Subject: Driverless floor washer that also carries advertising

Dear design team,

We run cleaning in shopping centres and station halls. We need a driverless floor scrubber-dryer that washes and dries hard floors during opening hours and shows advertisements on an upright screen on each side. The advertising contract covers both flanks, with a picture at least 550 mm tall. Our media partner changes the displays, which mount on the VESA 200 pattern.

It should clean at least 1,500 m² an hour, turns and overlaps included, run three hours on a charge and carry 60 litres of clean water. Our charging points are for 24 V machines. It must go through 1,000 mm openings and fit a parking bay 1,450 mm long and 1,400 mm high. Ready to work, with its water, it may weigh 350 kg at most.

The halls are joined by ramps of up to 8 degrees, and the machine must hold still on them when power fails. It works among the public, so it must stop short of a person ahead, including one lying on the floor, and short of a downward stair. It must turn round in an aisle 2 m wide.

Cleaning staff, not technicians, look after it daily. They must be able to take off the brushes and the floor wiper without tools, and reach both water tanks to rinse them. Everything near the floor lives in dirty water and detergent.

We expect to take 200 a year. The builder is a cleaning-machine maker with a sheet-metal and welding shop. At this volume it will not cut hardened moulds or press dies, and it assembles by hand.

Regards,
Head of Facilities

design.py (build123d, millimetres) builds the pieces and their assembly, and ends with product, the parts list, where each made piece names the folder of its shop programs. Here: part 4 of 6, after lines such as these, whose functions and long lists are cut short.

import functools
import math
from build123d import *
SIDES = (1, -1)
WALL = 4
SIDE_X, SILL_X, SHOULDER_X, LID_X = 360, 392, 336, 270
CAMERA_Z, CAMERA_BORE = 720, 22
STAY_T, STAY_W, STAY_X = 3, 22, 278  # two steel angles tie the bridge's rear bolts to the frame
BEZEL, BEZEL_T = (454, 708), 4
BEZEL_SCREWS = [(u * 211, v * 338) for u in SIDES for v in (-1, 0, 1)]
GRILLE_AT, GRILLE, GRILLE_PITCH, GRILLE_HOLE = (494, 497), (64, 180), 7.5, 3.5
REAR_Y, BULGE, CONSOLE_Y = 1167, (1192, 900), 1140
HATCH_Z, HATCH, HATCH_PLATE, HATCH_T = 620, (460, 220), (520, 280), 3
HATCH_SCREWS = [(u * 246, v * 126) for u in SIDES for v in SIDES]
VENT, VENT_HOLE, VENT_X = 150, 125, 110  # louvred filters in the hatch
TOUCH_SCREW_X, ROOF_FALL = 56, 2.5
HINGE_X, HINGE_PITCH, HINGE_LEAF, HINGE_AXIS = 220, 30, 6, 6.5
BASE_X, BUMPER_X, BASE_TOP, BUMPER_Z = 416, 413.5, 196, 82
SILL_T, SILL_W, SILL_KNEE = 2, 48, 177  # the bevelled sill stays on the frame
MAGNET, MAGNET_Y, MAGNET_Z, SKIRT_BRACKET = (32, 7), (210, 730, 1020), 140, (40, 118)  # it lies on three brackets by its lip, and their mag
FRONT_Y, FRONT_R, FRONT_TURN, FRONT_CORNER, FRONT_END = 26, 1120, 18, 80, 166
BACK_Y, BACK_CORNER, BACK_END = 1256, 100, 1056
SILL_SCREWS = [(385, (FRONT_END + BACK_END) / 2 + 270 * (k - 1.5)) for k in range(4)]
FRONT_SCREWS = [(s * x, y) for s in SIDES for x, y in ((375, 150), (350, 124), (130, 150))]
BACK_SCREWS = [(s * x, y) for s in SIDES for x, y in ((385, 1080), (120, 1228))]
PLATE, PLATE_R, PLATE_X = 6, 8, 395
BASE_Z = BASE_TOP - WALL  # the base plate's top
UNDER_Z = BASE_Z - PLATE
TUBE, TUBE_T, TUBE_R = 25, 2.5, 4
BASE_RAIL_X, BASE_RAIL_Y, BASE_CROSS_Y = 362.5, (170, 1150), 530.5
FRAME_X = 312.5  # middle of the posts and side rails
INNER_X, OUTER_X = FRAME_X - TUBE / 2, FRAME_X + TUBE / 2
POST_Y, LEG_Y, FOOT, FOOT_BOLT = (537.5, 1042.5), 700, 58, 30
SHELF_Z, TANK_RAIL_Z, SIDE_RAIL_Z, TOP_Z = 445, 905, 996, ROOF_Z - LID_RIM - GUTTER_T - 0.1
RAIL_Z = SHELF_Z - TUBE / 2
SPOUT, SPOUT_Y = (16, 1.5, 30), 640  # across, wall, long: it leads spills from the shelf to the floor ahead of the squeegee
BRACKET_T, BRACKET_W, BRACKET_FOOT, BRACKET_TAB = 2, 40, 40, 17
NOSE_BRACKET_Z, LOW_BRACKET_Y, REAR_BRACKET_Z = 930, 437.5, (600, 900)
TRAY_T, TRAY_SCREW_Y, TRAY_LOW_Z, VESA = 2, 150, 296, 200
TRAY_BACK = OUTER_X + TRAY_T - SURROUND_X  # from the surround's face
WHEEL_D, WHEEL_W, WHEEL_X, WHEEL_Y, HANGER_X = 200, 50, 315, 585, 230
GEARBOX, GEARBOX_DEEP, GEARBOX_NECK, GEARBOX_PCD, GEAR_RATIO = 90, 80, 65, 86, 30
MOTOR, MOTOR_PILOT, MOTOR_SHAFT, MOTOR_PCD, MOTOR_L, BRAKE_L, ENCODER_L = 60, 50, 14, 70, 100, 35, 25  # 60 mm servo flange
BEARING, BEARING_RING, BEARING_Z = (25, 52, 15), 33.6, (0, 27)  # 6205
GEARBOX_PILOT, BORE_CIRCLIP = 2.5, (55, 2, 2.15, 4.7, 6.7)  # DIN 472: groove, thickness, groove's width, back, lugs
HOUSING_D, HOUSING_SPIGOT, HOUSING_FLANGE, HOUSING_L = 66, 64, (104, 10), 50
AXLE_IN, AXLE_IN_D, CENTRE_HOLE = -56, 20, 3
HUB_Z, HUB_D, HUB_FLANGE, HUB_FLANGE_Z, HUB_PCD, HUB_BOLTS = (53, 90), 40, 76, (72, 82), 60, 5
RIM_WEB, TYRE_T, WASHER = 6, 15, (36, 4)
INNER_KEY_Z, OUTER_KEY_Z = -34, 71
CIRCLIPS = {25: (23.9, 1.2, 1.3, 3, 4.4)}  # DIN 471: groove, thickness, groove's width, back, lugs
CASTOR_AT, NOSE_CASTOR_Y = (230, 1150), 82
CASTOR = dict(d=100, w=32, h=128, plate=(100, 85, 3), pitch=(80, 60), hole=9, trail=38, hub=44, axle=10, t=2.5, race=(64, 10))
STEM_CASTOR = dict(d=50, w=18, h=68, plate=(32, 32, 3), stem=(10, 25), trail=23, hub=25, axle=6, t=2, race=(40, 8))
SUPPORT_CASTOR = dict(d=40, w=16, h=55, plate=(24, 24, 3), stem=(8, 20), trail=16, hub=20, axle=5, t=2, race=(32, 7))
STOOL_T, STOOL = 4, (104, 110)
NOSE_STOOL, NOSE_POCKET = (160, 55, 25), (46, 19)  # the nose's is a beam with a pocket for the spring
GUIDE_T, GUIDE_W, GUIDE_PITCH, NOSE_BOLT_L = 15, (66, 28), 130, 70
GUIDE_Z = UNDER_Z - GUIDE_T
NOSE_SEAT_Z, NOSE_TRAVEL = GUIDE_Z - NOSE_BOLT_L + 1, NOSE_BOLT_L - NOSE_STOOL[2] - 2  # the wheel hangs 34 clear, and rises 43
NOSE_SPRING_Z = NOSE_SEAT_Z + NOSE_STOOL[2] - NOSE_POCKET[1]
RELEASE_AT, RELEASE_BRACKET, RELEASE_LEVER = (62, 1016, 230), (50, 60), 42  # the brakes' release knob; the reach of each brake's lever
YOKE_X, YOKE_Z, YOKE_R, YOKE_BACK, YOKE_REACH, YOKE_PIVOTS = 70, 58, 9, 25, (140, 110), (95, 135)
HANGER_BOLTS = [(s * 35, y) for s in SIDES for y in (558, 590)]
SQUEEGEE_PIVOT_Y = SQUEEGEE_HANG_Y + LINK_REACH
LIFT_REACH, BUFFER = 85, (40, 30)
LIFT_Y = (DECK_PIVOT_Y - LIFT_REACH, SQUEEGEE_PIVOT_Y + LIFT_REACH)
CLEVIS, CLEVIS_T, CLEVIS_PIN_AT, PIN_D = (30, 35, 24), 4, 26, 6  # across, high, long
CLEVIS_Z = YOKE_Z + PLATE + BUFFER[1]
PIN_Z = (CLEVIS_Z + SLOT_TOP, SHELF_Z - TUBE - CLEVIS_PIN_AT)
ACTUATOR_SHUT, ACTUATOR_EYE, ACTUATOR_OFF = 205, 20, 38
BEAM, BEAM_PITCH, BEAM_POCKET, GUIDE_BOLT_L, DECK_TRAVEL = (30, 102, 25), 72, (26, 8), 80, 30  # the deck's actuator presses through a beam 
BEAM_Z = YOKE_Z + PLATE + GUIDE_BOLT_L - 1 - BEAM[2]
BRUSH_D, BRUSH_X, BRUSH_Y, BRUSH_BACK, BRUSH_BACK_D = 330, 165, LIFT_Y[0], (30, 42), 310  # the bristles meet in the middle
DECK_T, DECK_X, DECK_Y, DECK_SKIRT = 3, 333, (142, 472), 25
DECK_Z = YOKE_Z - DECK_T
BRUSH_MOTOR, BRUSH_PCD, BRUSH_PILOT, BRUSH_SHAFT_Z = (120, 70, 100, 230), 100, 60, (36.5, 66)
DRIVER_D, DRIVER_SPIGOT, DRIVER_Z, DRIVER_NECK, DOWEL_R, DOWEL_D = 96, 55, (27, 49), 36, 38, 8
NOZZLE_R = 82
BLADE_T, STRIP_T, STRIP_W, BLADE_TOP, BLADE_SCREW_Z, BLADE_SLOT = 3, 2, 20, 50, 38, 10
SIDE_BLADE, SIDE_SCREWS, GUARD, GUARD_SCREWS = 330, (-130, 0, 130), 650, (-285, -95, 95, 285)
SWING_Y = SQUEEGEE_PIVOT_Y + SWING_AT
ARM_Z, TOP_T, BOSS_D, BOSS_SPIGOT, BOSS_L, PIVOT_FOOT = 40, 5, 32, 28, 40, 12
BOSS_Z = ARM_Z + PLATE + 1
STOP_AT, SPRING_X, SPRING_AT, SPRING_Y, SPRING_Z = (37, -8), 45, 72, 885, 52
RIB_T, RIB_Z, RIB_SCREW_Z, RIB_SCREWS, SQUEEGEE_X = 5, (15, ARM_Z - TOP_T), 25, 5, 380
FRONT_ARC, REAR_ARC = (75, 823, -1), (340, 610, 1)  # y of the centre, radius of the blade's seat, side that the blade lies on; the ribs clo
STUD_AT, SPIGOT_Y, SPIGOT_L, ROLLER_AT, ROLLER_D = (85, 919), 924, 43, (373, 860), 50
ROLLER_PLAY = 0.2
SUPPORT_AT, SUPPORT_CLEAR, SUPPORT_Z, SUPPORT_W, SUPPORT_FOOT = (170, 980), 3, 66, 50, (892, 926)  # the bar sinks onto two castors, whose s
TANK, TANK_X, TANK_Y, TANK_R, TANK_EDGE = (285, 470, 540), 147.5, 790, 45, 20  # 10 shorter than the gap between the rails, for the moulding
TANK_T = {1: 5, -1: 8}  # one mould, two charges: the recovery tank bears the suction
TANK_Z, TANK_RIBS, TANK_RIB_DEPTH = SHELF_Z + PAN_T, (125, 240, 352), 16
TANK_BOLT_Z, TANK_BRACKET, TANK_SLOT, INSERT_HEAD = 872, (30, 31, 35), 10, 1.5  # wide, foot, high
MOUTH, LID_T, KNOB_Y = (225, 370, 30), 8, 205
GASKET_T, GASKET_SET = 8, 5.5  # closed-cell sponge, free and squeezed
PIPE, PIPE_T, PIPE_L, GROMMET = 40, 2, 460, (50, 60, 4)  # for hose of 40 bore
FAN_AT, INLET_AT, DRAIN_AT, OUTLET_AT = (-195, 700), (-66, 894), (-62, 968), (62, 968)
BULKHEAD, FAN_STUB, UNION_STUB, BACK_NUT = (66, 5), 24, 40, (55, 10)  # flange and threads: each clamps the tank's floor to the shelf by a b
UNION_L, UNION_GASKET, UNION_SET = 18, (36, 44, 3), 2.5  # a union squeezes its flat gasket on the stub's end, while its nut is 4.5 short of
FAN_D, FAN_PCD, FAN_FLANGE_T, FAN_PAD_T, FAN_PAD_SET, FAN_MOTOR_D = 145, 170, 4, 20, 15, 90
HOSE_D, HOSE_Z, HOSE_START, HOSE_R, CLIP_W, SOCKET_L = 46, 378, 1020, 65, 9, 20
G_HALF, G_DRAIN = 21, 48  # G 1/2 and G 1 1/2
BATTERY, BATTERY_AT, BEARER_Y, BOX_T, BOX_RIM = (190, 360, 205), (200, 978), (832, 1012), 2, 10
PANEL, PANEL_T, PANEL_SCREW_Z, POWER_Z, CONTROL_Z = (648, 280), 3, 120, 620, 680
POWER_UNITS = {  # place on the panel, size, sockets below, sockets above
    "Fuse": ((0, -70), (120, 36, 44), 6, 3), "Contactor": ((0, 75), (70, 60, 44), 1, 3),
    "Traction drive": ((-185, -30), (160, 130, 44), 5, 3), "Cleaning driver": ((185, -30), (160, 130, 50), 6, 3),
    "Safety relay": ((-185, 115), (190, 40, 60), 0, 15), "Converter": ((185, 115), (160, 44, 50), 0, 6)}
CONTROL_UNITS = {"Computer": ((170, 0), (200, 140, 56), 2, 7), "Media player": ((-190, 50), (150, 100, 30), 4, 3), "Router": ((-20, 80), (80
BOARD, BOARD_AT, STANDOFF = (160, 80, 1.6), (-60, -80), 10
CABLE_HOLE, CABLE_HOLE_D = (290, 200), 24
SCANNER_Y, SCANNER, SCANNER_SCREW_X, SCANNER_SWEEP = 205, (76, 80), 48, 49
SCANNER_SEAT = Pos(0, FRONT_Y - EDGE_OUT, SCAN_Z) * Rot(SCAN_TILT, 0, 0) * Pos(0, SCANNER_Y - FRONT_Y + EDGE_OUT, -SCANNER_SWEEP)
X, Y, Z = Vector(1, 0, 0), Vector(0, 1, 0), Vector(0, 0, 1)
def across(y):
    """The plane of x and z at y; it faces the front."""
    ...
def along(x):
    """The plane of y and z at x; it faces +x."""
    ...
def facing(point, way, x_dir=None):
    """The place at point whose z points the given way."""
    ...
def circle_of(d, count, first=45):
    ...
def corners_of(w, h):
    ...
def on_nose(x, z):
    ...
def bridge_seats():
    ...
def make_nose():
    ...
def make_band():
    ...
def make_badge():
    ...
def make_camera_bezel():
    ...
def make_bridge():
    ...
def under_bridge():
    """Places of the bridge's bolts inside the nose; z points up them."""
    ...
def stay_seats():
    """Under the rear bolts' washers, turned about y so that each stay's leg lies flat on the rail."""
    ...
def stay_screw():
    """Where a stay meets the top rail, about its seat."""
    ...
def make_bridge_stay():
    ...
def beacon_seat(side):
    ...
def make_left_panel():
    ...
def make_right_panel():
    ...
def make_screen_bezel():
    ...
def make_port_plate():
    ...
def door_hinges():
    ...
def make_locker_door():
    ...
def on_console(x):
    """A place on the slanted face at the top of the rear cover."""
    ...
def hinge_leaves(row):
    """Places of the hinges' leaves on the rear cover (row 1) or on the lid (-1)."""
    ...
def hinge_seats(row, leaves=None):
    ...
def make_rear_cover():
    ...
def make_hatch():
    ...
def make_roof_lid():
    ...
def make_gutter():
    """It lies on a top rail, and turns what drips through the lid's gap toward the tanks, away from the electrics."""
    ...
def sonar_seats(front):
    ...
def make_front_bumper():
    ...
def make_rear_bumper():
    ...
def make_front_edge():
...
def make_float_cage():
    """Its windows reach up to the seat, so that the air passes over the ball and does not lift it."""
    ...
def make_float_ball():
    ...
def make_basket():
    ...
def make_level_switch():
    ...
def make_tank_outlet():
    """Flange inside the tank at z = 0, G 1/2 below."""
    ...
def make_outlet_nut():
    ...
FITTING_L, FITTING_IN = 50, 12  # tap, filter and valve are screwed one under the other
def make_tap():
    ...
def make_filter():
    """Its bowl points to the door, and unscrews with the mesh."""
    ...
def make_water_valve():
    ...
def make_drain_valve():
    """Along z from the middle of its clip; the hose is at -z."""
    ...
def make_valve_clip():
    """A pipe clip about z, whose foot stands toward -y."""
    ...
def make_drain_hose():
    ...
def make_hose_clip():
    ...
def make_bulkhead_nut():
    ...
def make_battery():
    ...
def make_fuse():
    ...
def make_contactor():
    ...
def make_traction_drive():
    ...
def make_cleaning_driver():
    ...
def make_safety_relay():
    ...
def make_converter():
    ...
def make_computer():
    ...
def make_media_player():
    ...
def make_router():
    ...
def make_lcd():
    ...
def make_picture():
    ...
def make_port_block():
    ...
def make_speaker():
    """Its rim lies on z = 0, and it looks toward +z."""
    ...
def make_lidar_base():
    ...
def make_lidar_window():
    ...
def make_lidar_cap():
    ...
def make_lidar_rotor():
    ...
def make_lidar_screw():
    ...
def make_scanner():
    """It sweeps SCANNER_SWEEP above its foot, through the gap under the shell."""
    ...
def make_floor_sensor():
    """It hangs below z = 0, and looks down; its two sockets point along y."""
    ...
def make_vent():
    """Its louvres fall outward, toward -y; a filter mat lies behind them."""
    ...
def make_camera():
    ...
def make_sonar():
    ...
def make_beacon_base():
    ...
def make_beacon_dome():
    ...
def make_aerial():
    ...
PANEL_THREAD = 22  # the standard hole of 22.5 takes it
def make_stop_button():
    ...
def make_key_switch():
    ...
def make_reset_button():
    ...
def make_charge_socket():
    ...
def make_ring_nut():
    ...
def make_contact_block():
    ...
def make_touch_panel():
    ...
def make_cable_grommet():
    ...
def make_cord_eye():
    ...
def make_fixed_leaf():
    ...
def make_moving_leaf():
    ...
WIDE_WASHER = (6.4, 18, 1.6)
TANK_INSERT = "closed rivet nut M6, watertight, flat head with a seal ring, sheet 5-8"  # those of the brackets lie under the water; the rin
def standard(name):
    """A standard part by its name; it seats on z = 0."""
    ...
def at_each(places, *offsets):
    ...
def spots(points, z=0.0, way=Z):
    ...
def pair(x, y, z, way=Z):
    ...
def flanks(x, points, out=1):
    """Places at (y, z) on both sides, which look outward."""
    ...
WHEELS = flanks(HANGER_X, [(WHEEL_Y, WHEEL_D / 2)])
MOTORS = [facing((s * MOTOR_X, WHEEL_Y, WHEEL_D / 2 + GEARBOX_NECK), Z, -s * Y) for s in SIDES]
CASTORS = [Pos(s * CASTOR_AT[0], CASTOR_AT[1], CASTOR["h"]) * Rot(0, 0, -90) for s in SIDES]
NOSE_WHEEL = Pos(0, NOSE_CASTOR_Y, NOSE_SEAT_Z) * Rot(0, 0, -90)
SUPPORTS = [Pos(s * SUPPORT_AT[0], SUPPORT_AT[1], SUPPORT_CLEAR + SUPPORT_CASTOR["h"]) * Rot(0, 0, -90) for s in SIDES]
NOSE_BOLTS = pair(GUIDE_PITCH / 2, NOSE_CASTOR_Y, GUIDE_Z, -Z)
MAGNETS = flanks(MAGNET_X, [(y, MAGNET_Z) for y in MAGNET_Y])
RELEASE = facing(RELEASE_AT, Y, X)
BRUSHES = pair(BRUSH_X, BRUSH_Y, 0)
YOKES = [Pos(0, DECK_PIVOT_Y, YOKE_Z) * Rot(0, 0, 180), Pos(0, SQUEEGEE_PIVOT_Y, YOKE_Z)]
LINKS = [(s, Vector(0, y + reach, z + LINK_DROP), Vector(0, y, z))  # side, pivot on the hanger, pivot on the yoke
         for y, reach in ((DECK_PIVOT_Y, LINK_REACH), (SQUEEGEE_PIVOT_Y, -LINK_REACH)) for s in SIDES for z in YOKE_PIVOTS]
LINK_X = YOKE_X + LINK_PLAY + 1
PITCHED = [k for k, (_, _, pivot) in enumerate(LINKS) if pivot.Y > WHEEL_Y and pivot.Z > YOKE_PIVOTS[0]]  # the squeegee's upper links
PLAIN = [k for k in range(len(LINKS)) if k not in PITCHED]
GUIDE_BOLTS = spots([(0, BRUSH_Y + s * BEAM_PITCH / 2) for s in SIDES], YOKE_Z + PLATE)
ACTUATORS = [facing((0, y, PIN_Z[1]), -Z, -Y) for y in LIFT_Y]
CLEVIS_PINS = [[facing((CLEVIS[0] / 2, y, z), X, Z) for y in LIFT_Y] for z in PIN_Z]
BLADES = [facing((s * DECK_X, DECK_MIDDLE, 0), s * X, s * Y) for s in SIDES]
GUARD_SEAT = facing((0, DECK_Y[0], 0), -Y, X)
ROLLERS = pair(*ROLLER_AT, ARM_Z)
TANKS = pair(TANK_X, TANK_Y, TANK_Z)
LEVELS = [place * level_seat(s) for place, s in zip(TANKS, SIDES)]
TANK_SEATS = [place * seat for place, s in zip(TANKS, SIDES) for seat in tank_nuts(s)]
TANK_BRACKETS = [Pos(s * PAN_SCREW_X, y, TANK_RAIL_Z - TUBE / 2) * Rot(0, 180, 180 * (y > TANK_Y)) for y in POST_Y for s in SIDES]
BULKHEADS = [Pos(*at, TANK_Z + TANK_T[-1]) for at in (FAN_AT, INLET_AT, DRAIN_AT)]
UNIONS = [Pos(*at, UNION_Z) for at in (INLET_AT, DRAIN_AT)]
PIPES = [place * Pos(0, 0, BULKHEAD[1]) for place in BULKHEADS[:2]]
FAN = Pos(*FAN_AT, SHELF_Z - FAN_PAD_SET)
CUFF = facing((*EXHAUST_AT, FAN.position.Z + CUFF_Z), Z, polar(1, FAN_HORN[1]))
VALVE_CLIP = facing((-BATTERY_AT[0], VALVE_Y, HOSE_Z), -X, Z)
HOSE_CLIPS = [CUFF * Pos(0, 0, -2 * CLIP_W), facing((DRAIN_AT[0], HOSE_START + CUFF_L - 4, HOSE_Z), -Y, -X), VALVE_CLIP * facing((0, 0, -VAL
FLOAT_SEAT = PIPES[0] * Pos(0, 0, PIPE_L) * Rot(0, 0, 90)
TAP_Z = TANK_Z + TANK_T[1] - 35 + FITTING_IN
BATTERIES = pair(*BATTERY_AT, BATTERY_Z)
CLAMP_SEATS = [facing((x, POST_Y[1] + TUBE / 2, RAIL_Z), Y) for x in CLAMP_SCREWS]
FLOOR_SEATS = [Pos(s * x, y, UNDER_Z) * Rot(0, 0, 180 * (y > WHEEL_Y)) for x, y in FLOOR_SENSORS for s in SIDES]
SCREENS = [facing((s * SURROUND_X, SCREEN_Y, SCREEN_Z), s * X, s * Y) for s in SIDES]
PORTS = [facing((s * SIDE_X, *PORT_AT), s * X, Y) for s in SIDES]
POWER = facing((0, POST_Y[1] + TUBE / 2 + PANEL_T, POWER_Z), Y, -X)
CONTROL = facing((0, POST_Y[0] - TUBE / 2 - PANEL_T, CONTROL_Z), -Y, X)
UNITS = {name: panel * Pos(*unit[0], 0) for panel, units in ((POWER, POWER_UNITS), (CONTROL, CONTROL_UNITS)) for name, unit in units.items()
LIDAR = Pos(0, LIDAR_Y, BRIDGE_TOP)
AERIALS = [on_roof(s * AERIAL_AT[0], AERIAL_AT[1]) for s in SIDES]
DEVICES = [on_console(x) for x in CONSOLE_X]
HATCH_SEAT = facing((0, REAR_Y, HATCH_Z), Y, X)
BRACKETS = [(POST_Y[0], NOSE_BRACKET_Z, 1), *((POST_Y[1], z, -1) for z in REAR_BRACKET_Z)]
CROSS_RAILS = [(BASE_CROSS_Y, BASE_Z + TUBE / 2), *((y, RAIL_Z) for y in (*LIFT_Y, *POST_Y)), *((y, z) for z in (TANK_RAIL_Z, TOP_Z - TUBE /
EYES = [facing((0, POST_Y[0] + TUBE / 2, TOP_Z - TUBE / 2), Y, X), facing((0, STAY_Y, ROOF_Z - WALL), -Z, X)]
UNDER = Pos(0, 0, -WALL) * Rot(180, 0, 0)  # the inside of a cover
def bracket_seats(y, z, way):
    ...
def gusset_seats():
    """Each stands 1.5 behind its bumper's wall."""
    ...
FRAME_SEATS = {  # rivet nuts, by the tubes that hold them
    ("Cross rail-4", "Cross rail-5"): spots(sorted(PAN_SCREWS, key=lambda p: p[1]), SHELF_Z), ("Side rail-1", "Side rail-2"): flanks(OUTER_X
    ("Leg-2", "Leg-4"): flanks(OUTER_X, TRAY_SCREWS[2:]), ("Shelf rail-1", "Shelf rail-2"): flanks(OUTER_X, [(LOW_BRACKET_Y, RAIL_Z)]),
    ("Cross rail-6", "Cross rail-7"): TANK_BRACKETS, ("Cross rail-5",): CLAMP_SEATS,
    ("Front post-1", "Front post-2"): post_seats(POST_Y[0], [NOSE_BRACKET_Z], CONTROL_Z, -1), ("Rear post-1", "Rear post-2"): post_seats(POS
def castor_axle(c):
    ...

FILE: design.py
def fasteners():
    """Each standard fastener by its use: what it is, and its places."""
    button = lambda d, length: f"ISO7380 M{d}x{length}"
    over = lambda z: Pos(0, 0, z)
    pivots = lambda end, x, out: [facing(link[end] + X * link[0] * x, link[0] * out * X) for link in LINKS]
    on_blades = lambda z: [*at_each(BLADES, *spots([(u, BLADE_SCREW_Z) for u in SIDE_SCREWS], z)), *at_each([GUARD_SEAT], *spots([(u, BLADE_SCREW_Z) for u in GUARD_SCREWS], z))]
    on_units = lambda *where: [*at_each([POWER], *spots(unit_screws(POWER_UNITS), *where)), *at_each([CONTROL], *spots(unit_screws(CONTROL_UNITS), *where))]
    washers, door_seats = at_each(under_bridge(), Rot(180, 0, 0)), [*hinge_seats(1, door_hinges()), *hinge_seats(-1, door_hinges())]
    return {
        "Castor bolt": ("ISO4762 M8x20", at_each(CASTORS, *spots(corners_of(*CASTOR["pitch"]), STOOL_T))),
        "Castor nut": ("ISO7040 M8", at_each(CASTORS, *spots(corners_of(*CASTOR["pitch"]), -CASTOR["plate"][2], -Z))),
        "Stem nut": ("ISO7040 M10", spots([(0, NOSE_CASTOR_Y)], NOSE_SPRING_Z)),
        "Hanger bolt": ("ISO4762 M8x12", spots(HANGER_BOLTS, BASE_Z)),
        "Gearbox bolt": ("ISO4762 M8x30", at_each(WHEELS, *spots(circle_of(GEARBOX_PCD, 4), HOUSING_FLANGE[1]))),
        "Motor screw": ("ISO4762 M5x16", at_each(MOTORS, *spots(circle_of(MOTOR_PCD, 4), 8))),
        "Axle screw": (button(8, 20), at_each(WHEELS, over(HUB_Z[1] + WASHER[1]))),
        "Wheel bolt": ("ISO4762 M8x16", at_each(WHEELS, *spots(circle_of(HUB_PCD, HUB_BOLTS, 0), HUB_FLANGE_Z[1] + RIM_WEB))),
        "Hanger nut": ("ISO7040 M8", pivots(1, YOKE_X - PLATE, -1)),
        "Yoke nut": ("ISO7040 M8", pivots(2, YOKE_X - PLATE, -1)),
        "Guide nut": ("ISO7040 M8", at_each(GUIDE_BOLTS, facing((0, 0, -PLATE), -Z))),
        "Buffer screw": (button(8, 14), spots([(0, LIFT_Y[1])], YOKE_Z, -Z)),
        "Clevis screw": (button(8, 12), spots([(0, LIFT_Y[1])], CLEVIS_Z + CLEVIS_T)),
        "Lower pin clip": ("DIN6799 5", at_each(CLEVIS_PINS[0], over(-PIN_GRIP - 0.75) * Rot(0, 0, -90))),
        "Upper pin clip": ("DIN6799 5", at_each(CLEVIS_PINS[1], over(-PIN_GRIP - 0.75) * Rot(0, 0, 90))),
        "Brush motor screw": (button(8, 16), at_each(BRUSHES, *spots(circle_of(BRUSH_PCD, 4), DECK_Z, -Z))),
        "Hub screw": (button(8, 20), pair(BRUSH_X, BRUSH_Y, BRUSH_SHAFT_Z[0] - 0.5 - WASHER[1], -Z)),
        "Drive dowel": ("ISO8740 8x16 grooved pin, stainless", at_each(BRUSHES, *spots(circle_of(2 * DOWEL_R, 3, 60), DRIVER_Z[1] - 16))),
        "Blade stud": ("STUD M5x16", on_blades(-DECK_T)),
        "Blade nut": ("ISO7040 M5", on_blades(BLADE_T + STRIP_T)),
        "Swing clip": ("DIN6799 12", [Pos(0, SWING_Y, ARM_Z + PLATE + PIVOT_GRIP + 0.1) * Rot(0, 0, 180)]),
        "Yoke post": (button(5, 20), pair(SPRING_X, SPRING_ENDS[0], SPRING_Z - 2, -Z)),
        "Arm post": (button(5, 12), pair(SPRING_X, SPRING_ENDS[1], SPRING_Z + 1)),
        "Post nut": ("ISO4035 M5", [*pair(SPRING_X, SPRING_ENDS[0], YOKE_Z + PLATE), *pair(SPRING_X, SPRING_ENDS[1], ARM_Z + PLATE)]),
        "Band screw": (button(5, 10), [*arc_seats(FRONT_ARC, BLADE_T + STRIP_T), *arc_seats(REAR_ARC, BLADE_T + STRIP_T)]),
        "Squeegee stud": (button(8, 20), pair(*STUD_AT, RIB_Z[1], -Z)),
        "Roller nut": ("ISO7040 M8", pair(*ROLLER_AT, RIB_Z[1], -Z)),
        "Support nut": ("ISO4035 M8", [*pair(*SUPPORT_AT, SUPPORT_Z, -Z), *pair(*SUPPORT_AT, SUPPORT_Z + STOOL_T)]),
        "Clamp screw": (button(5, 16), at_each(CLAMP_SEATS, over(STOOL_T))),
        "Clip screw": (button(5, 8), [facing((-BATTERY_AT[0], REAR_Y - WALL + 4, HOSE_Z), Y)]),
        "Foot bolt": ("ISO4762 M6x12", spots([(s * (FRAME_X + FOOT_BOLT), y) for s, y in FEET], BASE_Z + PLATE)),
        "Frame insert": ("rivet nut M5, reduced head, sheet 0.5-3", [seat for seats in FRAME_SEATS.values() for seat in seats]),
        "Shelf screw": (button(5, 12), spots(PAN_SCREWS, TANK_Z)),
        "Fan stud": ("STUD M6x30", spots(FAN_STUDS, TANK_Z, -Z)),
        "Fan nut": ("ISO7040 M6", spots(FAN_STUDS, FAN.position.Z - FAN_FLANGE_T, -Z)),
        "Tank insert": (TANK_INSERT, TANK_SEATS),
        "Tank bolt": (button(6, 16), at_each([*TANK_SEATS[:2], *TANK_SEATS[4:6]], over(INSERT_HEAD + BRACKET_T))),
        "Bracket screw": (button(5, 12), at_each(TANK_BRACKETS, over(BRACKET_T))),
        "Tray nut": ("CLINCH M4", at_each(SCREENS, *spots(BEZEL_SCREWS, -WALL - TRAY_T, -Z))),
        "Tray screw": (button(5, 12), flanks(OUTER_X + TRAY_T, TRAY_SCREWS)),
        "Screen screw": (button(6, 10), at_each(SCREENS, *spots(corners_of(VESA, VESA), TRAY_BACK - TRAY_T, -Z))),
        "Bezel screw": (button(4, 12), at_each(SCREENS, *spots(BEZEL_SCREWS, BEZEL_T))),
        "Panel screw": (button(5, 12), at_each([POWER, CONTROL], *spots(PANEL_SCREWS))),
        "Unit nut": ("CLINCH M4", on_units(-PANEL_T, -Z)),
        "Unit screw": (button(4, 8), on_units(2)),
        "Standoff": (f"STANDOFF M3x{STANDOFF}", at_each([CONTROL], *spots(BOARD_POSTS, -PANEL_T))),
        "Board screw": (button(3, 6), at_each([CONTROL], *spots(BOARD_POSTS, STANDOFF - PANEL_T + BOARD[2]))),
        "Scanner screw": (button(4, 8), at_each([SCANNER_SEAT], *pair(SCANNER_SCREW_X, 0, 4))),
        "Sensor screw": (button(4, 8), spots(FLOOR_SCREWS, UNDER_Z - 3, -Z)),
        "Bumper screw": (button(5, 10), spots([*FRONT_SCREWS, *BACK_SCREWS], BASE_TOP)),
        "Skirt screw": (button(5, 8), spots([(s * x, y) for s in SIDES for x, y in SILL_SCREWS], BASE_Z + SILL_T)),
        "Magnet screw": ("ISO10642 M5x12", at_each(MAGNETS, over(MAGNET[1] - MAGNET_SINK))),
        "Nose screw": (button(5, 12), flanks(OUTER_X + BRACKET_T, [BRACKETS[0][:2], (LOW_BRACKET_Y, RAIL_Z)])),
        "Cover screw": (button(5, 12), flanks(OUTER_X + BRACKET_T, [b[:2] for b in BRACKETS[1:]])),
        "Bridge insert": ("rivet nut M6, reduced head, sheet 3-5.5", at_each(bridge_seats(), facing((0, 0, 0.2), -Z))),
        "Bridge washer": ("DIN9021 M6 wide washer", washers),
        "Bridge screw": (button(6, 20), [washer * over(WIDE_WASHER[2] + STAY_T * (k % 2)) for k, washer in enumerate(washers)]),
        "Stay screw": (button(5, 30), at_each(stay_seats(), facing(stay_screw() + Y * TUBE, Y))),
        "Beacon nut": ("ISO4035 M12", at_each([beacon_seat(s) for s in SIDES], UNDER)),
        "Aerial nut": ("ISO4035 M6", at_each(AERIALS, UNDER)),
        "Touch screw": (button(4, 10), at_each([on_console(s * TOUCH_SCREW_X) for s in SIDES], UNDER)),
        "Hatch insert": ("rivet nut M5, reduced head, sheet 3-5.5", at_each([HATCH_SEAT], *spots(HATCH_SCREWS))),
        "Hatch screw": (button(5, 16), at_each([HATCH_SEAT], *spots(HATCH_SCREWS, HATCH_T))),
        "Door screw": ("ISO10642 M5x20", at_each(door_seats, over(HINGE_LEAF))),
        "Door nut": ("ISO7040 M5", at_each(door_seats, UNDER)),
        "Hinge screw": ("ISO10642 M5x20", at_each([*hinge_seats(1), *hinge_seats(-1)], over(HINGE_LEAF))),
        "Hinge nut": ("ISO7040 M5", at_each([*hinge_seats(1), *hinge_seats(-1)], UNDER))}


if __name__ == "__main__":
    FASTENERS, PLACES = fasteners(), {}

    def copies(name, piece, *places):
        PLACES[name] = places or [Location()]
        return [place * piece for place in PLACES[name]]

    def bolts(name):
        return copies(name, standard(FASTENERS[name][0]), *FASTENERS[name][1])

    def lifted(places, *heights):
        return at_each(places, *(Pos(0, 0, z) for z in heights))

    def link_seats(which):
        return [facing((a + b) / 2 + s * LINK_X * X, s * X, b - a) for k in which for s, a, b in [LINKS[k]]]

    pivot_screw, small_key, ring_nut = make_shoulder_screw(), make_small_key(), make_ring_nut()
    link_bush, swing_bush, fixed_leaf, moving_leaf = make_link_bush(), make_swing_bush(), make_fixed_leaf(), make_moving_leaf()
    assembly = Compound(children=[
        *copies("Base plate", make_base_plate()),  # Base plate
        *copies("Base rail", make_base_rail(), *pair(BASE_RAIL_X, BASE_RAIL_Y[0], UNDER_Z - TUBE / 2, Y)),  # Base rail
        *copies("Wheel hanger", make_wheel_hanger(), *WHEELS),  # Wheel hanger
        *copies("Wheel guard", make_wheel_guard(), *(facing((s * WHEEL_X, WHEEL_Y, BASE_Z), Z, s * X) for s in SIDES)),  # Wheel guard
        *copies("Gusset", make_gusset(), *gusset_seats()),  # Gusset
        *copies("Link hanger", make_link_hanger()),  # Link hanger
        *copies("Castor stool", make_castor_stool(), *pair(*CASTOR_AT, CASTOR["h"])),  # Castor stool
        *copies("Castor guide", make_castor_guide(), Pos(0, NOSE_CASTOR_Y, GUIDE_Z)),  # Castor guide
        *copies("Scanner cradle", make_scanner_cradle(), SCANNER_SEAT),  # Scanner cradle
        *copies("Skirt bracket", make_skirt_bracket(), *(facing((0, y, 0), Z, s * X) for s in SIDES for y in MAGNET_Y)),  # Skirt bracket
        *copies("Release bracket", make_release_bracket(), across(RELEASE_AT[1]).location * Pos(RELEASE_AT[0], 0, 0)),  # Release bracket
        *copies("Bearer", make_bearer(), *spots([(s * BATTERY_AT[0], y) for s in SIDES for y in BEARER_Y], BASE_Z)),  # Bearer
        *copies("Battery tray", make_battery_tray(), *lifted(BATTERIES, -BOX_T)),  # Battery tray
        *copies("Cross rail", make_cross_rail(), *(along(-INNER_X).location * Pos(y, z, 0) for y, z in CROSS_RAILS)),  # Cross rail
        *copies("Foot", make_foot(), *(facing((s * FRAME_X, y, BASE_Z), Z, s * X) for s, y in FEET)),  # Foot
        *copies("Leg", make_leg(), *spots([(s * FRAME_X, y) for s in SIDES for y in (BRUSH_Y, LEG_Y)], BASE_Z + PLATE)),  # Leg
        *copies("Rear post", make_rear_post(), *pair(FRAME_X, POST_Y[1], BASE_Z + PLATE)),  # Rear post
        *copies("Front post", make_front_post(), *pair(FRAME_X, POST_Y[0], SHELF_Z)),  # Front post
        *copies("Shelf rail", make_shelf_rail(), *(facing((s * FRAME_X, SHELF_RAIL_Y, RAIL_Z), Y, X) for s in SIDES)),  # Shelf rail
        *copies("Side rail", make_side_rail(), *(facing((s * FRAME_X, POST_Y[0] + TUBE / 2, SIDE_RAIL_Z), Y, X) for s in SIDES)),  # Side rail
        *copies("Upper clevis", make_upper_clevis(), *(facing((0, y, SHELF_Z - TUBE), -Z, X) for y in LIFT_Y)),  # Upper clevis
        *copies("Castor plate", make_castor_plate(), *CASTORS),  # Castor plate
        *copies("Castor fork", make_castor_fork(), *CASTORS),  # Castor fork
        *copies("Castor wheel", make_castor_wheel(), *at_each(CASTORS, castor_axle(CASTOR))),  # Castor wheel
        *copies("Guide bush", swing_bush, *pair(GUIDE_PITCH / 2, NOSE_CASTOR_Y, NOSE_SEAT_Z, -Z), *pair(GUIDE_PITCH / 2, NOSE_CASTOR_Y, NOSE_SEAT_Z + NOSE_STOOL[2])),  # Guide bush
        *copies("Nose bolt", make_nose_bolt(), *NOSE_BOLTS),  # Nose bolt
        *copies("Nose stool", make_nose_stool(), Pos(0, NOSE_CASTOR_Y, NOSE_SEAT_Z)),  # Nose stool
        *copies("Nose spring", make_nose_spring(), Pos(0, NOSE_CASTOR_Y, NOSE_SPRING_Z)),  # Nose spring
        *copies("Nose castor plate", make_nose_castor_plate(), NOSE_WHEEL),  # Nose castor plate
        *copies("Nose castor fork", make_nose_castor_fork(), NOSE_WHEEL),  # Nose castor fork
        *copies("Nose castor wheel", make_nose_castor_wheel(), NOSE_WHEEL * castor_axle(STEM_CASTOR)),  # Nose castor wheel
        *copies("Gearbox", make_gearbox(), *WHEELS),  # Gearbox
        *copies("Gearbox output", make_gearbox_output(), *WHEELS),  # Gearbox output
        *copies("Gearbox input", make_gearbox_input(), *MOTORS),  # Gearbox input
        *copies("Drive motor", make_drive_motor(), *MOTORS),  # Drive motor
        *copies("Motor rotor", make_motor_rotor(), *MOTORS),  # Motor rotor
        *copies("Brake", make_brake(), *MOTORS),  # Brake
        *copies("Encoder", make_encoder(), *MOTORS),  # Encoder
        *copies("Brake release", make_brake_release(), RELEASE),  # Brake release
        *copies("Release nut", ring_nut, RELEASE * UNDER),  # Release nut
        *copies("Bearing housing", make_bearing_housing(), *WHEELS),  # Bearing housing
        *copies("Outer ring", make_outer_ring(), *lifted(WHEELS, *BEARING_Z)),  # Outer ring
        *copies("Inner ring", make_inner_ring(), *lifted(WHEELS, *BEARING_Z)),  # Inner ring
        *copies("Outer spacer", make_outer_spacer(), *WHEELS),  # Outer spacer
        *copies("Inner spacer", make_inner_spacer(), *WHEELS),  # Inner spacer
        *copies("Axle", make_axle(), *WHEELS),  # Axle
        *copies("Axle circlip", make_axle_circlip(), *lifted(WHEELS, BEARING_Z[0] - CIRCLIPS[BEARING[0]][1])),  # Axle circlip
        *copies("Housing circlip", make_housing_circlip(), *lifted(WHEELS, BEARING_Z[0] - BORE_CIRCLIP[1])),  # Housing circlip
        *copies("Shaft seal", make_shaft_seal(), *at_each(WHEELS, facing((0, 0, HOUSING_L), -Z))),  # Shaft seal
        *copies("Gearbox key", small_key, *at_each(WHEELS, key_place(AXLE_IN_D, INNER_KEY_Z))),  # Gearbox key
        *copies("Wheel key", make_large_key(), *at_each(WHEELS, key_place(BEARING[0], OUTER_KEY_Z))),  # Wheel key
        *copies("Wheel hub", make_wheel_hub(), *WHEELS),  # Wheel hub
        *copies("End washer", make_end_washer(), *lifted(WHEELS, HUB_Z[1]), *pair(BRUSH_X, BRUSH_Y, BRUSH_SHAFT_Z[0] - 0.5, -Z)),  # End washer
        *copies("Rim", make_rim(), *WHEELS),  # Rim
        *copies("Tyre", make_tyre(), *WHEELS),  # Tyre
        *copies("Link", make_link(), *link_seats(PLAIN)),  # Link
        *copies("Pitch link", make_pitch_link(), *link_seats(PITCHED)),  # Pitch link
        *copies("Link bush", link_bush, *(facing(p + s * LINK_X * X, -s * X) for k in PLAIN for s, *ends in [LINKS[k]] for p in ends)),  # Link bush
        *copies("Hanger pivot", pivot_screw, *(facing(p + s * YOKE_X * X, s * X) for s, p, _ in LINKS)),  # Hanger pivot
        *copies("Yoke pivot", pivot_screw, *(facing(p + s * YOKE_X * X, s * X) for s, _, p in LINKS)),  # Yoke pivot
        *copies("Deck yoke", make_deck_yoke(), YOKES[0]),  # Deck yoke
        *copies("Squeegee yoke", make_squeegee_yoke(), YOKES[1]),  # Squeegee yoke
        *copies("Spring beam", make_spring_beam(), Pos(0, BRUSH_Y, BEAM_Z + BEAM[2] / 2)),  # Spring beam
        *copies("Beam bush", link_bush, *lifted(GUIDE_BOLTS, GUIDE_BOLT_L - 1)),  # Beam bush
        *copies("Guide bolt", make_guide_bolt(), *GUIDE_BOLTS),  # Guide bolt
        *copies("Spring sleeve", make_spring_sleeve(), *GUIDE_BOLTS),  # Spring sleeve
        *copies("Deck spring", make_deck_spring(), *GUIDE_BOLTS),  # Deck spring
        *copies("Lift buffer", make_lift_buffer(), Pos(0, LIFT_Y[1], YOKE_Z + PLATE)),  # Lift buffer
        *copies("Lower clevis", make_lower_clevis(), Pos(0, LIFT_Y[1], CLEVIS_Z)),  # Lower clevis
        *copies("Clevis pin", make_clevis_pin(), *CLEVIS_PINS[0], *CLEVIS_PINS[1]),  # Clevis pin
        *copies("Actuator", make_actuator_housing(), *ACTUATORS),  # Actuator
        *copies("Actuator rod", make_actuator_rod(), *lifted(ACTUATORS, PIN_Z[1] - PIN_Z[0] - ACTUATOR_SHUT)),  # Actuator rod
        *copies("Deck", make_deck()),  # Deck
        *copies("Side blade", make_side_blade(), *BLADES),  # Side blade
        *copies("Side strip", make_side_strip(), *lifted(BLADES, BLADE_T)),  # Side strip
        *copies("Front guard", make_front_guard(), GUARD_SEAT),  # Front guard
        *copies("Guard strip", make_guard_strip(), *lifted([GUARD_SEAT], BLADE_T)),  # Guard strip
        *copies("Brush motor", make_brush_motor(), *BRUSHES),  # Brush motor
        *copies("Brush shaft", make_brush_shaft(), *BRUSHES),  # Brush shaft

        *copies("Brush key", small_key, *at_each(BRUSHES, key_place(AXLE_IN_D, BRUSH_KEY_Z))),  # Brush key
        *copies("Brush hub", make_brush_hub(), *BRUSHES),  # Brush hub
        *copies("Brush", make_brush(), *BRUSHES),  # Brush
        *copies("Brush clip", make_brush_clip(), *lifted(BRUSHES, BRUSH_BACK[0])),  # Brush clip
        *copies("Nozzle", make_nozzle(), *pair(BRUSH_X, BRUSH_Y + NOZZLE_R, YOKE_Z)),  # Nozzle
        *copies("Swing boss", make_swing_boss(), Pos(0, SWING_Y, BOSS_Z)),  # Swing boss
        *copies("Swing bush", swing_bush, facing((0, SWING_Y, BOSS_Z), -Z), Pos(0, SWING_Y, BOSS_Z + BOSS_L)),  # Swing bush
        *copies("Swing pin", make_swing_pin(), Pos(0, SWING_Y, ARM_Z + PLATE)),  # Swing pin
        *copies("Swing arm", make_swing_arm(), Pos(0, 0, ARM_Z)),  # Swing arm
        *copies("Swing stop", make_swing_stop(), *pair(STOP_AT[0], SQUEEGEE_PIVOT_Y + STOP_AT[1], ARM_Z)),  # Swing stop
        *copies("Centring spring", make_centring_spring(), *(facing((s * SPRING_X, SPRING_ENDS[0], SPRING_Z), Y, X) for s in SIDES)),  # Centring spring
        *copies("Squeegee top", make_squeegee_top()),  # Squeegee top
        *copies("Front rib", make_front_rib()),  # Front rib
        *copies("Rear rib", make_rear_rib()),  # Rear rib
        *copies("Front blade", make_front_blade()),  # Front blade
        *copies("Rear blade", make_rear_blade()),  # Rear blade
        *copies("Front band", make_front_band()),  # Front band
        *copies("Rear band", make_rear_band()),  # Rear band
        *copies("Spigot", make_spigot(), Pos(0, SPIGOT_Y, RIB_Z[1])),  # Spigot
        *copies("Roller", make_roller(), *lifted(ROLLERS, ROLLER_PLAY)),  # Roller
        *copies("Roller axle", pivot_screw, *ROLLERS),  # Roller axle
        *copies("Hand nut", make_hand_nut(), *pair(*STUD_AT, ARM_Z + PLATE)),  # Hand nut
        *copies("Castor bracket", make_castor_bracket(), *(Pos(s * SUPPORT_AT[0], 0, 0) for s in SIDES)),  # Castor bracket
        *copies("Support castor plate", make_support_castor_plate(), *SUPPORTS),  # Support castor plate
        *copies("Support castor fork", make_support_castor_fork(), *SUPPORTS),  # Support castor fork
        *copies("Support castor wheel", make_support_castor_wheel(), *at_each(SUPPORTS, castor_axle(SUPPORT_CASTOR))),  # Support castor wheel
        *copies("Shelf", make_shelf()),  # Shelf
        *copies("Spout", make_spout(), Pos(0, SPOUT_Y, SHELF_Z - SPOUT[2])),  # Spout
        *copies("Fan pad", make_fan_pad(), *lifted([FAN], 0.7 * (FAN_PAD_SET - FAN_PAD_T))),  # Fan pad
        *copies("Fan", make_fan(), FAN),  # Fan
        *copies("Fan rotor", make_fan_rotor(), FAN),  # Fan rotor
        *copies("Silencer", make_silencer(), CUFF),  # Silencer
        *copies("Clean tank", make_clean_tank(), TANKS[0]),  # Clean tank
        *copies("Recovery tank", make_recovery_tank(), TANKS[1]),  # Recovery tank
        *copies("Tank bracket", make_tank_bracket(), *TANK_BRACKETS),  # Tank bracket
        *copies("Bulkhead", make_bulkhead(), BULKHEADS[0]),  # Bulkhead
        *copies("Inlet bulkhead", make_inlet_bulkhead(), BULKHEADS[1]),  # Inlet bulkhead
        *copies("Drain outlet", make_drain_outlet(), BULKHEADS[2]),  # Drain outlet
        *copies("Bulkhead nut", make_bulkhead_nut(), *spots([FAN_AT, INLET_AT, DRAIN_AT], SHELF_Z, -Z)),  # Bulkhead nut
        *copies("Union gasket", make_union_gasket(), *lifted(UNIONS, -UNION_L)),  # Union gasket
        *copies("Inlet tail", make_inlet_tail(), UNIONS[0]),  # Inlet tail
        *copies("Grommet", make_grommet(), *lifted(PIPES, PIPE_L - SOCKET_L)),  # Grommet
        *copies("Drain tail", make_drain_tail(), UNIONS[1]),  # Drain tail
        *copies("Standpipe", make_standpipe(), *PIPES),  # Standpipe
        *copies("Float cage", make_float_cage(), FLOAT_SEAT),  # Float cage
        *copies("Float ball", make_float_ball(), FLOAT_SEAT * Pos(FLOAT[0], 0, 36 - FLOAT[2])),  # Float ball
        *copies("Basket", make_basket(), PIPES[1] * Pos(0, 0, PIPE_L) * Rot(0, 0, 180)),  # Basket
        *copies("Lid gasket", make_lid_gasket(), *lifted(TANKS, TANK[2] + GASKET_SET - GASKET_T)),  # Lid gasket
        *copies("Tank lid", make_tank_lid(), *lifted(TANKS, TANK[2] + GASKET_SET)),  # Tank lid
        *copies("Lid knob", make_lid_knob(), *lifted([*TANK_SEATS[2:4], *TANK_SEATS[6:]], GASKET_SET + LID_T)),  # Lid knob
        *copies("Level switch", make_level_switch(), *LEVELS),  # Level switch
        *copies("Switch nut", ring_nut, *(place * facing((0, 0, -TANK_T[s]), -Z) for place, s in zip(LEVELS, SIDES))),  # Switch nut
        *copies("Tank outlet", make_tank_outlet(), Pos(*OUTLET_AT, TANK_Z + TANK_T[1])),  # Tank outlet
        *copies("Outlet nut", make_outlet_nut(), facing((*OUTLET_AT, SHELF_Z), -Z)),  # Outlet nut
        *copies("Tap", make_tap(), Pos(*OUTLET_AT, TAP_Z)),  # Tap
        *copies("Filter", make_filter(), Pos(*OUTLET_AT, TAP_Z - FITTING_L)),  # Filter
        *copies("Water valve", make_water_valve(), Pos(*OUTLET_AT, TAP_Z - 2 * FITTING_L)),  # Water valve
        *copies("Drain valve", make_drain_valve(), VALVE_CLIP * Rot(0, 0, 180)),  # Drain valve
        *copies("Valve clip", make_valve_clip(), VALVE_CLIP),  # Valve clip
        *copies("Drain hose", make_drain_hose()),  # Drain hose
        *copies("Hose clip", make_hose_clip(), *HOSE_CLIPS),  # Hose clip
        *copies("Cable grommet", make_cable_grommet(), *pair(*CABLE_HOLE, BASE_Z)),  # Cable grommet
        *copies("Battery", make_battery(), *BATTERIES),  # Battery
        *copies("Clamp bar", make_clamp_bar(), *(Pos(s * BATTERY_AT[0], 0, 0) for s in SIDES)),  # Clamp bar
        *copies("Power panel", make_power_panel(), *lifted([POWER], -PANEL_T)),  # Power panel
        *copies("Fuse", make_fuse(), UNITS["Fuse"]),  # Fuse
        *copies("Contactor", make_contactor(), UNITS["Contactor"]),  # Contactor
        *copies("Traction drive", make_traction_drive(), UNITS["Traction drive"]),  # Traction drive
        *copies("Cleaning driver", make_cleaning_driver(), UNITS["Cleaning driver"]),  # Cleaning driver
        *copies("Safety relay", make_safety_relay(), UNITS["Safety relay"]),  # Safety relay
        *copies("Converter", make_converter(), UNITS["Converter"]),  # Converter
        *copies("Control panel", make_control_panel(), *lifted([CONTROL], -PANEL_T)),  # Control panel
        *copies("Computer", make_computer(), UNITS["Computer"]),  # Computer
        *copies("Media player", make_media_player(), UNITS["Media player"]),  # Media player
        *copies("Router", make_router(), UNITS["Router"]),  # Router
        *copies("IO board", make_io_board(), CONTROL * Pos(*BOARD_AT, STANDOFF - PANEL_T)),  # IO board
        *copies("Scanner", make_scanner(), SCANNER_SEAT),  # Scanner
        *copies("Floor sensor", make_floor_sensor(), *FLOOR_SEATS),  # Floor sensor
        *copies("Screen tray", make_screen_tray(), *SCREENS),  # Screen tray
        *copies("Screen", make_lcd(), *SCREENS),  # Screen
        *copies("Picture", make_picture(), *SCREENS),  # Picture
        *copies("Screen bezel", make_screen_bezel(), *SCREENS),  # Screen bezel
        *copies("Front bumper", make_front_bumper()),  # Front bumper
        *copies("Rear bumper", make_rear_bumper()),  # Rear bumper
        *copies("Front edge", make_front_edge()),  # Front edge
        *copies("Rear edge", make_rear_edge()),  # Rear edge
        *copies("Sonar", make_sonar(), *sonar_seats(True), *sonar_seats(False)),  # Sonar
        *copies("Sill", make_sill(), *(facing((0, (FRONT_END + BACK_END) / 2, 0), Z, s * X) for s in SIDES)),  # Sill
        *copies("Skirt magnet", make_skirt_magnet(), *MAGNETS),  # Skirt magnet
        *copies("Left skirt", make_left_skirt()),  # Left skirt
        *copies("Right skirt", make_right_skirt()),  # Right skirt
        *copies("Nose", make_nose()),  # Nose
        *copies("Band", make_band()),  # Band
        *copies("Badge", make_badge()),  # Badge
        *copies("Camera bezel", make_camera_bezel(), on_nose(0, CAMERA_Z)),  # Camera bezel
        *copies("Camera", make_camera(), on_nose(0, CAMERA_Z)),  # Camera
        *copies("Cover bracket", make_cover_bracket(), *(seat for bracket in BRACKETS for seat in bracket_seats(*bracket))),  # Cover bracket
        *copies("Low bracket", make_low_bracket(), *bracket_seats(LOW_BRACKET_Y, RAIL_Z, 1)),  # Low bracket
        *copies("Bridge", make_bridge()),  # Bridge
        *copies("Bridge stay", make_bridge_stay(), *stay_seats()),  # Bridge stay
        *copies("Lidar base", make_lidar_base(), LIDAR),  # Lidar base
        *copies("Lidar window", make_lidar_window(), LIDAR),  # Lidar window
        *copies("Lidar cap", make_lidar_cap(), LIDAR),  # Lidar cap
        *copies("Lidar rotor", make_lidar_rotor(), LIDAR),  # Lidar rotor
        *copies("Lidar screw", make_lidar_screw(), LIDAR * UNDER),  # Lidar screw
        *copies("Left panel", make_left_panel()),  # Left panel
        *copies("Right panel", make_right_panel()),  # Right panel
        *copies("Port plate", make_port_plate(), *PORTS),  # Port plate
        *copies("Port block", make_port_block(), *PORTS),  # Port block
        *copies("Speaker", make_speaker(), *(facing((s * (SIDE_X - WALL), *GRILLE_AT), s * X, Y) for s in SIDES)),  # Speaker
        *copies("Beacon base", make_beacon_base(), *(beacon_seat(s) for s in SIDES)),  # Beacon base
        *copies("Beacon dome", make_beacon_dome(), *(beacon_seat(s) for s in SIDES)),  # Beacon dome
        *copies("Rear cover", make_rear_cover()),  # Rear cover
        *copies("Hatch", make_hatch(), HATCH_SEAT),  # Hatch
        *copies("Vent", make_vent(), *(facing((s * VENT_X, REAR_Y + HATCH_T, HATCH_Z), Y, -X) for s in SIDES)),  # Vent
        *copies("Locker door", make_locker_door()),  # Locker door
        *copies("Door fixed leaf", fixed_leaf, *door_hinges()),  # Door fixed leaf
        *copies("Door moving leaf", moving_leaf, *door_hinges()),  # Door moving leaf
        *copies("Stop button", make_stop_button(), *DEVICES[:2]),  # Stop button
        *copies("Key switch", make_key_switch(), DEVICES[2]),  # Key switch
        *copies("Reset button", make_reset_button(), DEVICES[3]),  # Reset button
        *copies("Charge socket", make_charge_socket(), DEVICES[4]),  # Charge socket
        *copies("Ring nut", ring_nut, *at_each(DEVICES, UNDER)),  # Ring nut
        *copies("Contact block", make_contact_block(), *DEVICES[:4]),  # Contact block
        *copies("Touch panel", make_touch_panel(), on_console(0)),  # Touch panel
        *copies("Aerial", make_aerial(), *AERIALS),  # Aerial
        *copies("Fixed leaf", fixed_leaf, *hinge_leaves(1)),  # Fixed leaf
        *copies("Moving leaf", moving_leaf, *hinge_leaves(-1)),  # Moving leaf
        *copies("Roof lid", make_roof_lid()),  # Roof lid
        *copies("Gutter", make_gutter(), *(Pos(0, y, TOP_Z) * Rot(0, 0, 180 * (y > TANK_Y)) for y in POST_Y)),  # Gutter
        *copies("Cord eye", make_cord_eye(), *EYES),  # Cord eye
        *bolts("Castor bolt"),  # Castor bolt
        *bolts("Castor nut"),  # Castor nut
        *bolts("Stem nut"),  # Stem nut
        *bolts("Hanger bolt"),  # Hanger bolt
        *bolts("Gearbox bolt"),  # Gearbox bolt
        *bolts("Motor screw"),  # Motor screw
        *bolts("Axle screw"),  # Axle screw
        *bolts("Wheel bolt"),  # Wheel bolt
        *bolts("Hanger nut"),  # Hanger nut
        *bolts("Yoke nut"),  # Yoke nut
        *bolts("Guide nut"),  # Guide nut
        *bolts("Buffer screw"),  # Buffer screw
        *bolts("Clevis screw"),  # Clevis screw
        *bolts("Lower pin clip"),  # Lower pin clip
        *bolts("Upper pin clip"),  # Upper pin clip
        *bolts("Brush motor screw"),  # Brush motor screw
        *bolts("Hub screw"),  # Hub screw
        *bolts("Drive dowel"),  # Drive dowel
        *bolts("Blade stud"),  # Blade stud
        *bolts("Blade nut"),  # Blade nut
        *bolts("Swing clip"),  # Swing clip
        *bolts("Yoke post"),  # Yoke post
        *bolts("Arm post"),  # Arm post
        *bolts("Post nut"),  # Post nut
        *bolts("Band screw"),  # Band screw
        *bolts("Squeegee stud"),  # Squeegee stud
        *bolts("Roller nut"),  # Roller nut
        *bolts("Support nut"),  # Support nut
        *bolts("Clamp screw"),  # Clamp screw
        *bolts("Clip screw"),  # Clip screw
        *bolts("Foot bolt"),  # Foot bolt
        *bolts("Frame insert"),  # Frame insert
        *bolts("Shelf screw"),  # Shelf screw
        *bolts("Fan stud"),  # Fan stud
        *bolts("Fan nut"),  # Fan nut
        *bolts("Tank insert"),  # Tank insert
        *bolts("Tank bolt"),  # Tank bolt
        *bolts("Bracket screw"),  # Bracket screw
        *bolts("Tray nut"),  # Tray nut
        *bolts("Tray screw"),  # Tray screw
        *bolts("Screen screw"),  # Screen screw
        *bolts("Bezel screw"),  # Bezel screw
        *bolts("Panel screw"),  # Panel screw
        *bolts("Unit nut"),  # Unit nut
        *bolts("Unit screw"),  # Unit screw
        *bolts("Standoff"),  # Standoff
        *bolts("Board screw"),  # Board screw
        *bolts("Scanner screw"),  # Scanner screw
        *bolts("Sensor screw"),  # Sensor screw
        *bolts("Bumper screw"),  # Bumper screw
        *bolts("Skirt screw"),  # Skirt screw
        *bolts("Magnet screw"),  # Magnet screw
        *bolts("Nose screw"),  # Nose screw
        *bolts("Cover screw"),  # Cover screw
        *bolts("Bridge insert"),  # Bridge insert
        *bolts("Bridge washer"),  # Bridge washer
        *bolts("Bridge screw"),  # Bridge screw
        *bolts("Stay screw"),  # Stay screw
        *bolts("Beacon nut"),  # Beacon nut
        *bolts("Aerial nut"),  # Aerial nut
        *bolts("Touch screw"),  # Touch screw
        *bolts("Hatch insert"),  # Hatch insert
        *bolts("Hatch screw"),  # Hatch screw
        *bolts("Door screw"),  # Door screw
        *bolts("Door nut"),  # Door nut
        *bolts("Hinge screw"),  # Hinge screw
        *bolts("Hinge nut"),  # Hinge nut
    ])

    def every(name, *numbers):
        return [f"{name}-{k}" for k in numbers or range(1, len(PLACES[name]) + 1)]

    def all_of(*names):
        return [copy for name in names for copy in every(name)]

    def share(k, *names, of=2):
        """The k-th of equal runs of each piece's copies: 0 is the left side's, or the deck's."""
        return [copy for name in names for n in [len(PLACES[name]) // of] for copy in every(name)[k * n:(k + 1) * n]]

    def place_of(copy):
        name, number = copy.rsplit("-", 1)
        return PLACES[name][int(number) - 1]

    def xyz(v):
        return [round(c, 3) + 0.0 for c in v]

    # ---- Pieces ----
    def made(material, finish, *names):
        return {name: {"folder": name.lower().replace(" ", "_"), "material": material, "finish": finish} for name in names}

    def bought(what, material, finish, grams, *threads, **words):
        return {"bought": what, "material": material, "finish": finish, "grams": grams, **({"threads": list(threads)} if threads else {}), **words}

    def thread(male, d, start, way, length, pitch=None):
        pitch = pitch or {4: 0.7, 5: 0.8, 6: 1, 8: 1.25, 10: 1.5, 12: 1.75, G_HALF: 1.814, PANEL_THREAD: 1.5, G_DRAIN: 2.309}[d]
        return {"male": male, "d": d, "pitch": pitch, "from": xyz(Vector(start)), "to": xyz(Vector(start) + way * length)}

    STEEL, STAINLESS, SHEET, BAR = "mild steel S235", "stainless steel 304", "aluminium 5052-H32", "aluminium 6061-T6"
    WHITE, BLACK, RED = "#f2f2f0 paint", "#1e1e20 plastic", "#d01820 rubber"
    GEARBOX_NAME = "right-angle gearbox 30:1, 90 x 90, hollow output 20 with keyway, input 14 with clamp"
    MOTOR_NAME = "brushless servo motor 24 V 400 W 3000 rpm, flange 60, with spring brake 1.5 N m with release lever, and 1024-line encoder"
    BRUSH_MOTOR_NAME = "brush gear motor 24 V 450 W, 15:1, 200 rpm, sealed, shaft 20"
    ACTUATOR_NAME = "electric linear actuator 24 V 1.5 A, 900 N, 10 mm/s, stroke 100, self-locking, with end switches and position feedback"
    CASTOR_NAME, STEM_CASTOR_NAME = "swivel castor 100 x 32, polyurethane, 150 kg, plate 100 x 85", "swivel castor 50 x 18, polyurethane, 50 kg, stem M10 x 25"
    SUPPORT_NAME = "swivel castor 40 x 16, polyurethane, 35 kg, stem M8 x 20"
    WHEEL_NAME, LIDAR_NAME = "drive wheel 200 x 50, polyurethane on aluminium, 5 holes on 60", "16-line lidar 12 V 9 W with its spindle motor, Ethernet"
    LCD_NAME, HINGE_NAME = "29-inch open-frame LCD 24 V 40 W, HDMI, toughened glass, VESA 200", "torque hinge 50 x 50, 3 N m, with a stop at 90 degrees"
    FLOAT_NAME, BEACON_NAME = "ball float shut-off with screen, socket 50", "amber LED beacon 24 V 2 W, stud M12"
    FAN_NAME = "bypass vacuum motor 24 V 450 W, 16000 rpm, 1100 mm of water, exhaust horn 40"
    G_IN, G_OUT = thread(False, G_HALF, (0, 0, 0), -Z, FITTING_IN + 2), thread(True, G_HALF, (0, 0, -FITTING_L), -Z, FITTING_IN)
    WETTED = ("Tank bolt", "Blade nut", "Band screw", "Squeegee stud", "Hub screw", "Brush motor screw", "Buffer screw", "Clevis screw", "Hanger nut", "Yoke nut",
              "Roller nut", "Yoke post", "Arm post", "Post nut", "Guide nut", "Support nut", "Bracket screw", "Shelf screw", "Stem nut", "Magnet screw", "Axle screw", "Wheel bolt")
    G_FAN, G_STUB = (thread(True, G_DRAIN, (0, 0, 0), -Z, length) for length in (FAN_STUB, UNION_STUB))
    G_UNION = thread(False, G_DRAIN, (0, 0, 0), -Z, UNION_L)
    IN_PANEL = thread(True, PANEL_THREAD, (0, 0, -0.5), -Z, 12.5)
    SHOULDER_END = thread(True, SHOULDER_SCREW[0], -Z * SHOULDER_NECK, -Z, SHOULDER_SCREW[1] - SHOULDER_NECK)
    shoulder = bought("shoulder screw 10 x 12, thread M8 x 17, A2-70", STAINLESS, "stainless steel", 21, SHOULDER_END)
    pieces = {
        **made(STEEL, "black paint", "Base plate", "Base rail", "Wheel hanger", "Wheel guard", "Gusset", "Castor guide", "Castor stool", "Release bracket", "Bearer", "Battery tray",
               "Cross rail", "Foot", "Leg", "Rear post", "Front post", "Shelf rail", "Side rail", "Upper clevis", "Scanner cradle", "Skirt bracket"),
        **made(STEEL, "zinc steel", "Clamp bar", "Bridge stay"),
        **made(STEEL, "steel", "Inner spacer", "Outer spacer"),
        **made(STAINLESS, "stainless steel", "Deck", "Deck yoke", "Squeegee yoke", "Side strip", "Guard strip", "Swing boss", "Swing pin", "Swing arm", "Squeegee top",
               "Front rib", "Rear rib", "Front band", "Rear band", "Spigot", "Shelf", "End washer", "Swing stop", "Castor bracket", "Spout", "Tank bracket",
               "Nose spring", "Deck spring", "Nose bolt", "Link", "Link hanger", "Lower clevis", "Wheel hub", "Brush hub", "Axle"),
        **made(SHEET, "aluminium", "Screen tray", "Power panel", "Control panel", "Cover bracket", "Low bracket", "Gutter"),
        **made(SHEET, WHITE, "Port plate"),
        **made(SHEET, "#1e1e20 paint", "Sill", "Screen bezel"),
        **made("galvanised steel DX51D", "#1e1e20 paint", "Left skirt", "Right skirt"),
        **made(BAR, "aluminium", "Bearing housing", "Spring beam", "Nose stool"),
        **made("ABS", WHITE, "Nose", "Left panel", "Right panel", "Rear cover", "Locker door", "Roof lid", "Hatch", "Camera bezel"),
        **made("ABS", BLACK, "Front bumper", "Rear bumper", "Band"),
        **made("resin", "#1e1e20 paint", "Badge"),
        **made("HDPE", "#f2f2f0 plastic", "Bridge"),
        **made("HDPE", "#7c8a96 plastic", "Clean tank", "Recovery tank"),
        **made("PVC", "grey plastic", "Standpipe"),
        **made("acrylic", "clear", "Tank lid"),
        **made("acetal (POM)", "grey plastic", "Roller", "Spring sleeve"),
        **made("rubber NR", RED, "Side blade", "Front blade", "Rear blade"),
        **made("rubber EPDM", "black rubber", "Front guard"),
        **made("foam", "dark grey foam", "Fan pad", "Lid gasket"),
        **made("FR4", "green", "IO board"),
        "Castor plate": bought(CASTOR_NAME, "zinc steel", "zinc steel", 295),
        "Castor fork": bought(CASTOR_NAME, "zinc steel", "zinc steel", 304),
        "Castor wheel": bought(CASTOR_NAME, "polyurethane on nylon", "grey plastic", 198),
        **{f"{name} castor {part}": entry for name, what, (stem, length), (top, fork, wheel) in (
            ("Nose", STEM_CASTOR_NAME, STEM_CASTOR["stem"], (62, 90, 26)), ("Support", SUPPORT_NAME, SUPPORT_CASTOR["stem"], (32, 55, 15))) for part, entry in {
            "plate": bought(what, "zinc steel", "zinc steel", top, thread(True, stem, (0, 0, 0), Z, length)),
            "fork": bought(what, "zinc steel", "zinc steel", fork), "wheel": bought(what, "polyurethane on nylon", "dark grey plastic", wheel)}.items()},
        "Lift buffer": bought("rubber buffer mount 40 x 30 M8, two tapped holes", "rubber", "black rubber", 81, thread(False, 8, (0, 0, 0), Z, 10), thread(False, 8, (0, 0, BUFFER[1]), -Z, 10)),
        "Gearbox": bought(GEARBOX_NAME, "aluminium and steel", "aluminium", 2700, *(thread(False, 8, (*p, -PLATE), -Z, 18) for p in circle_of(GEARBOX_PCD, 4)),
                          *(thread(False, 5, (MOTOR_SEAT * Pos(*p, 0)).position, -X, 12) for p in circle_of(MOTOR_PCD, 4))),
        "Gearbox output": bought(GEARBOX_NAME, "steel", "steel", 370),
        "Gearbox input": bought(GEARBOX_NAME, "steel", "steel", 130),
        "Drive motor": bought(MOTOR_NAME, "aluminium and steel", "black paint", 1100),
        "Motor rotor": bought(MOTOR_NAME, "steel", "steel", 480),
        "Brake": bought(MOTOR_NAME, "steel", "dark grey paint", 450),
        "Encoder": bought(MOTOR_NAME, "plastic", "black plastic", 70),
        "Brake release": bought("twist-lock pull knob 22 mm for two Bowden cables, with a contact 24 V 1 A", "zinc and pa6", "yellow plastic", 120, IN_PANEL),
        "Outer ring": {"bought": "BEARING 6205"},
        "Inner ring": {"bought": "BEARING 6205"},
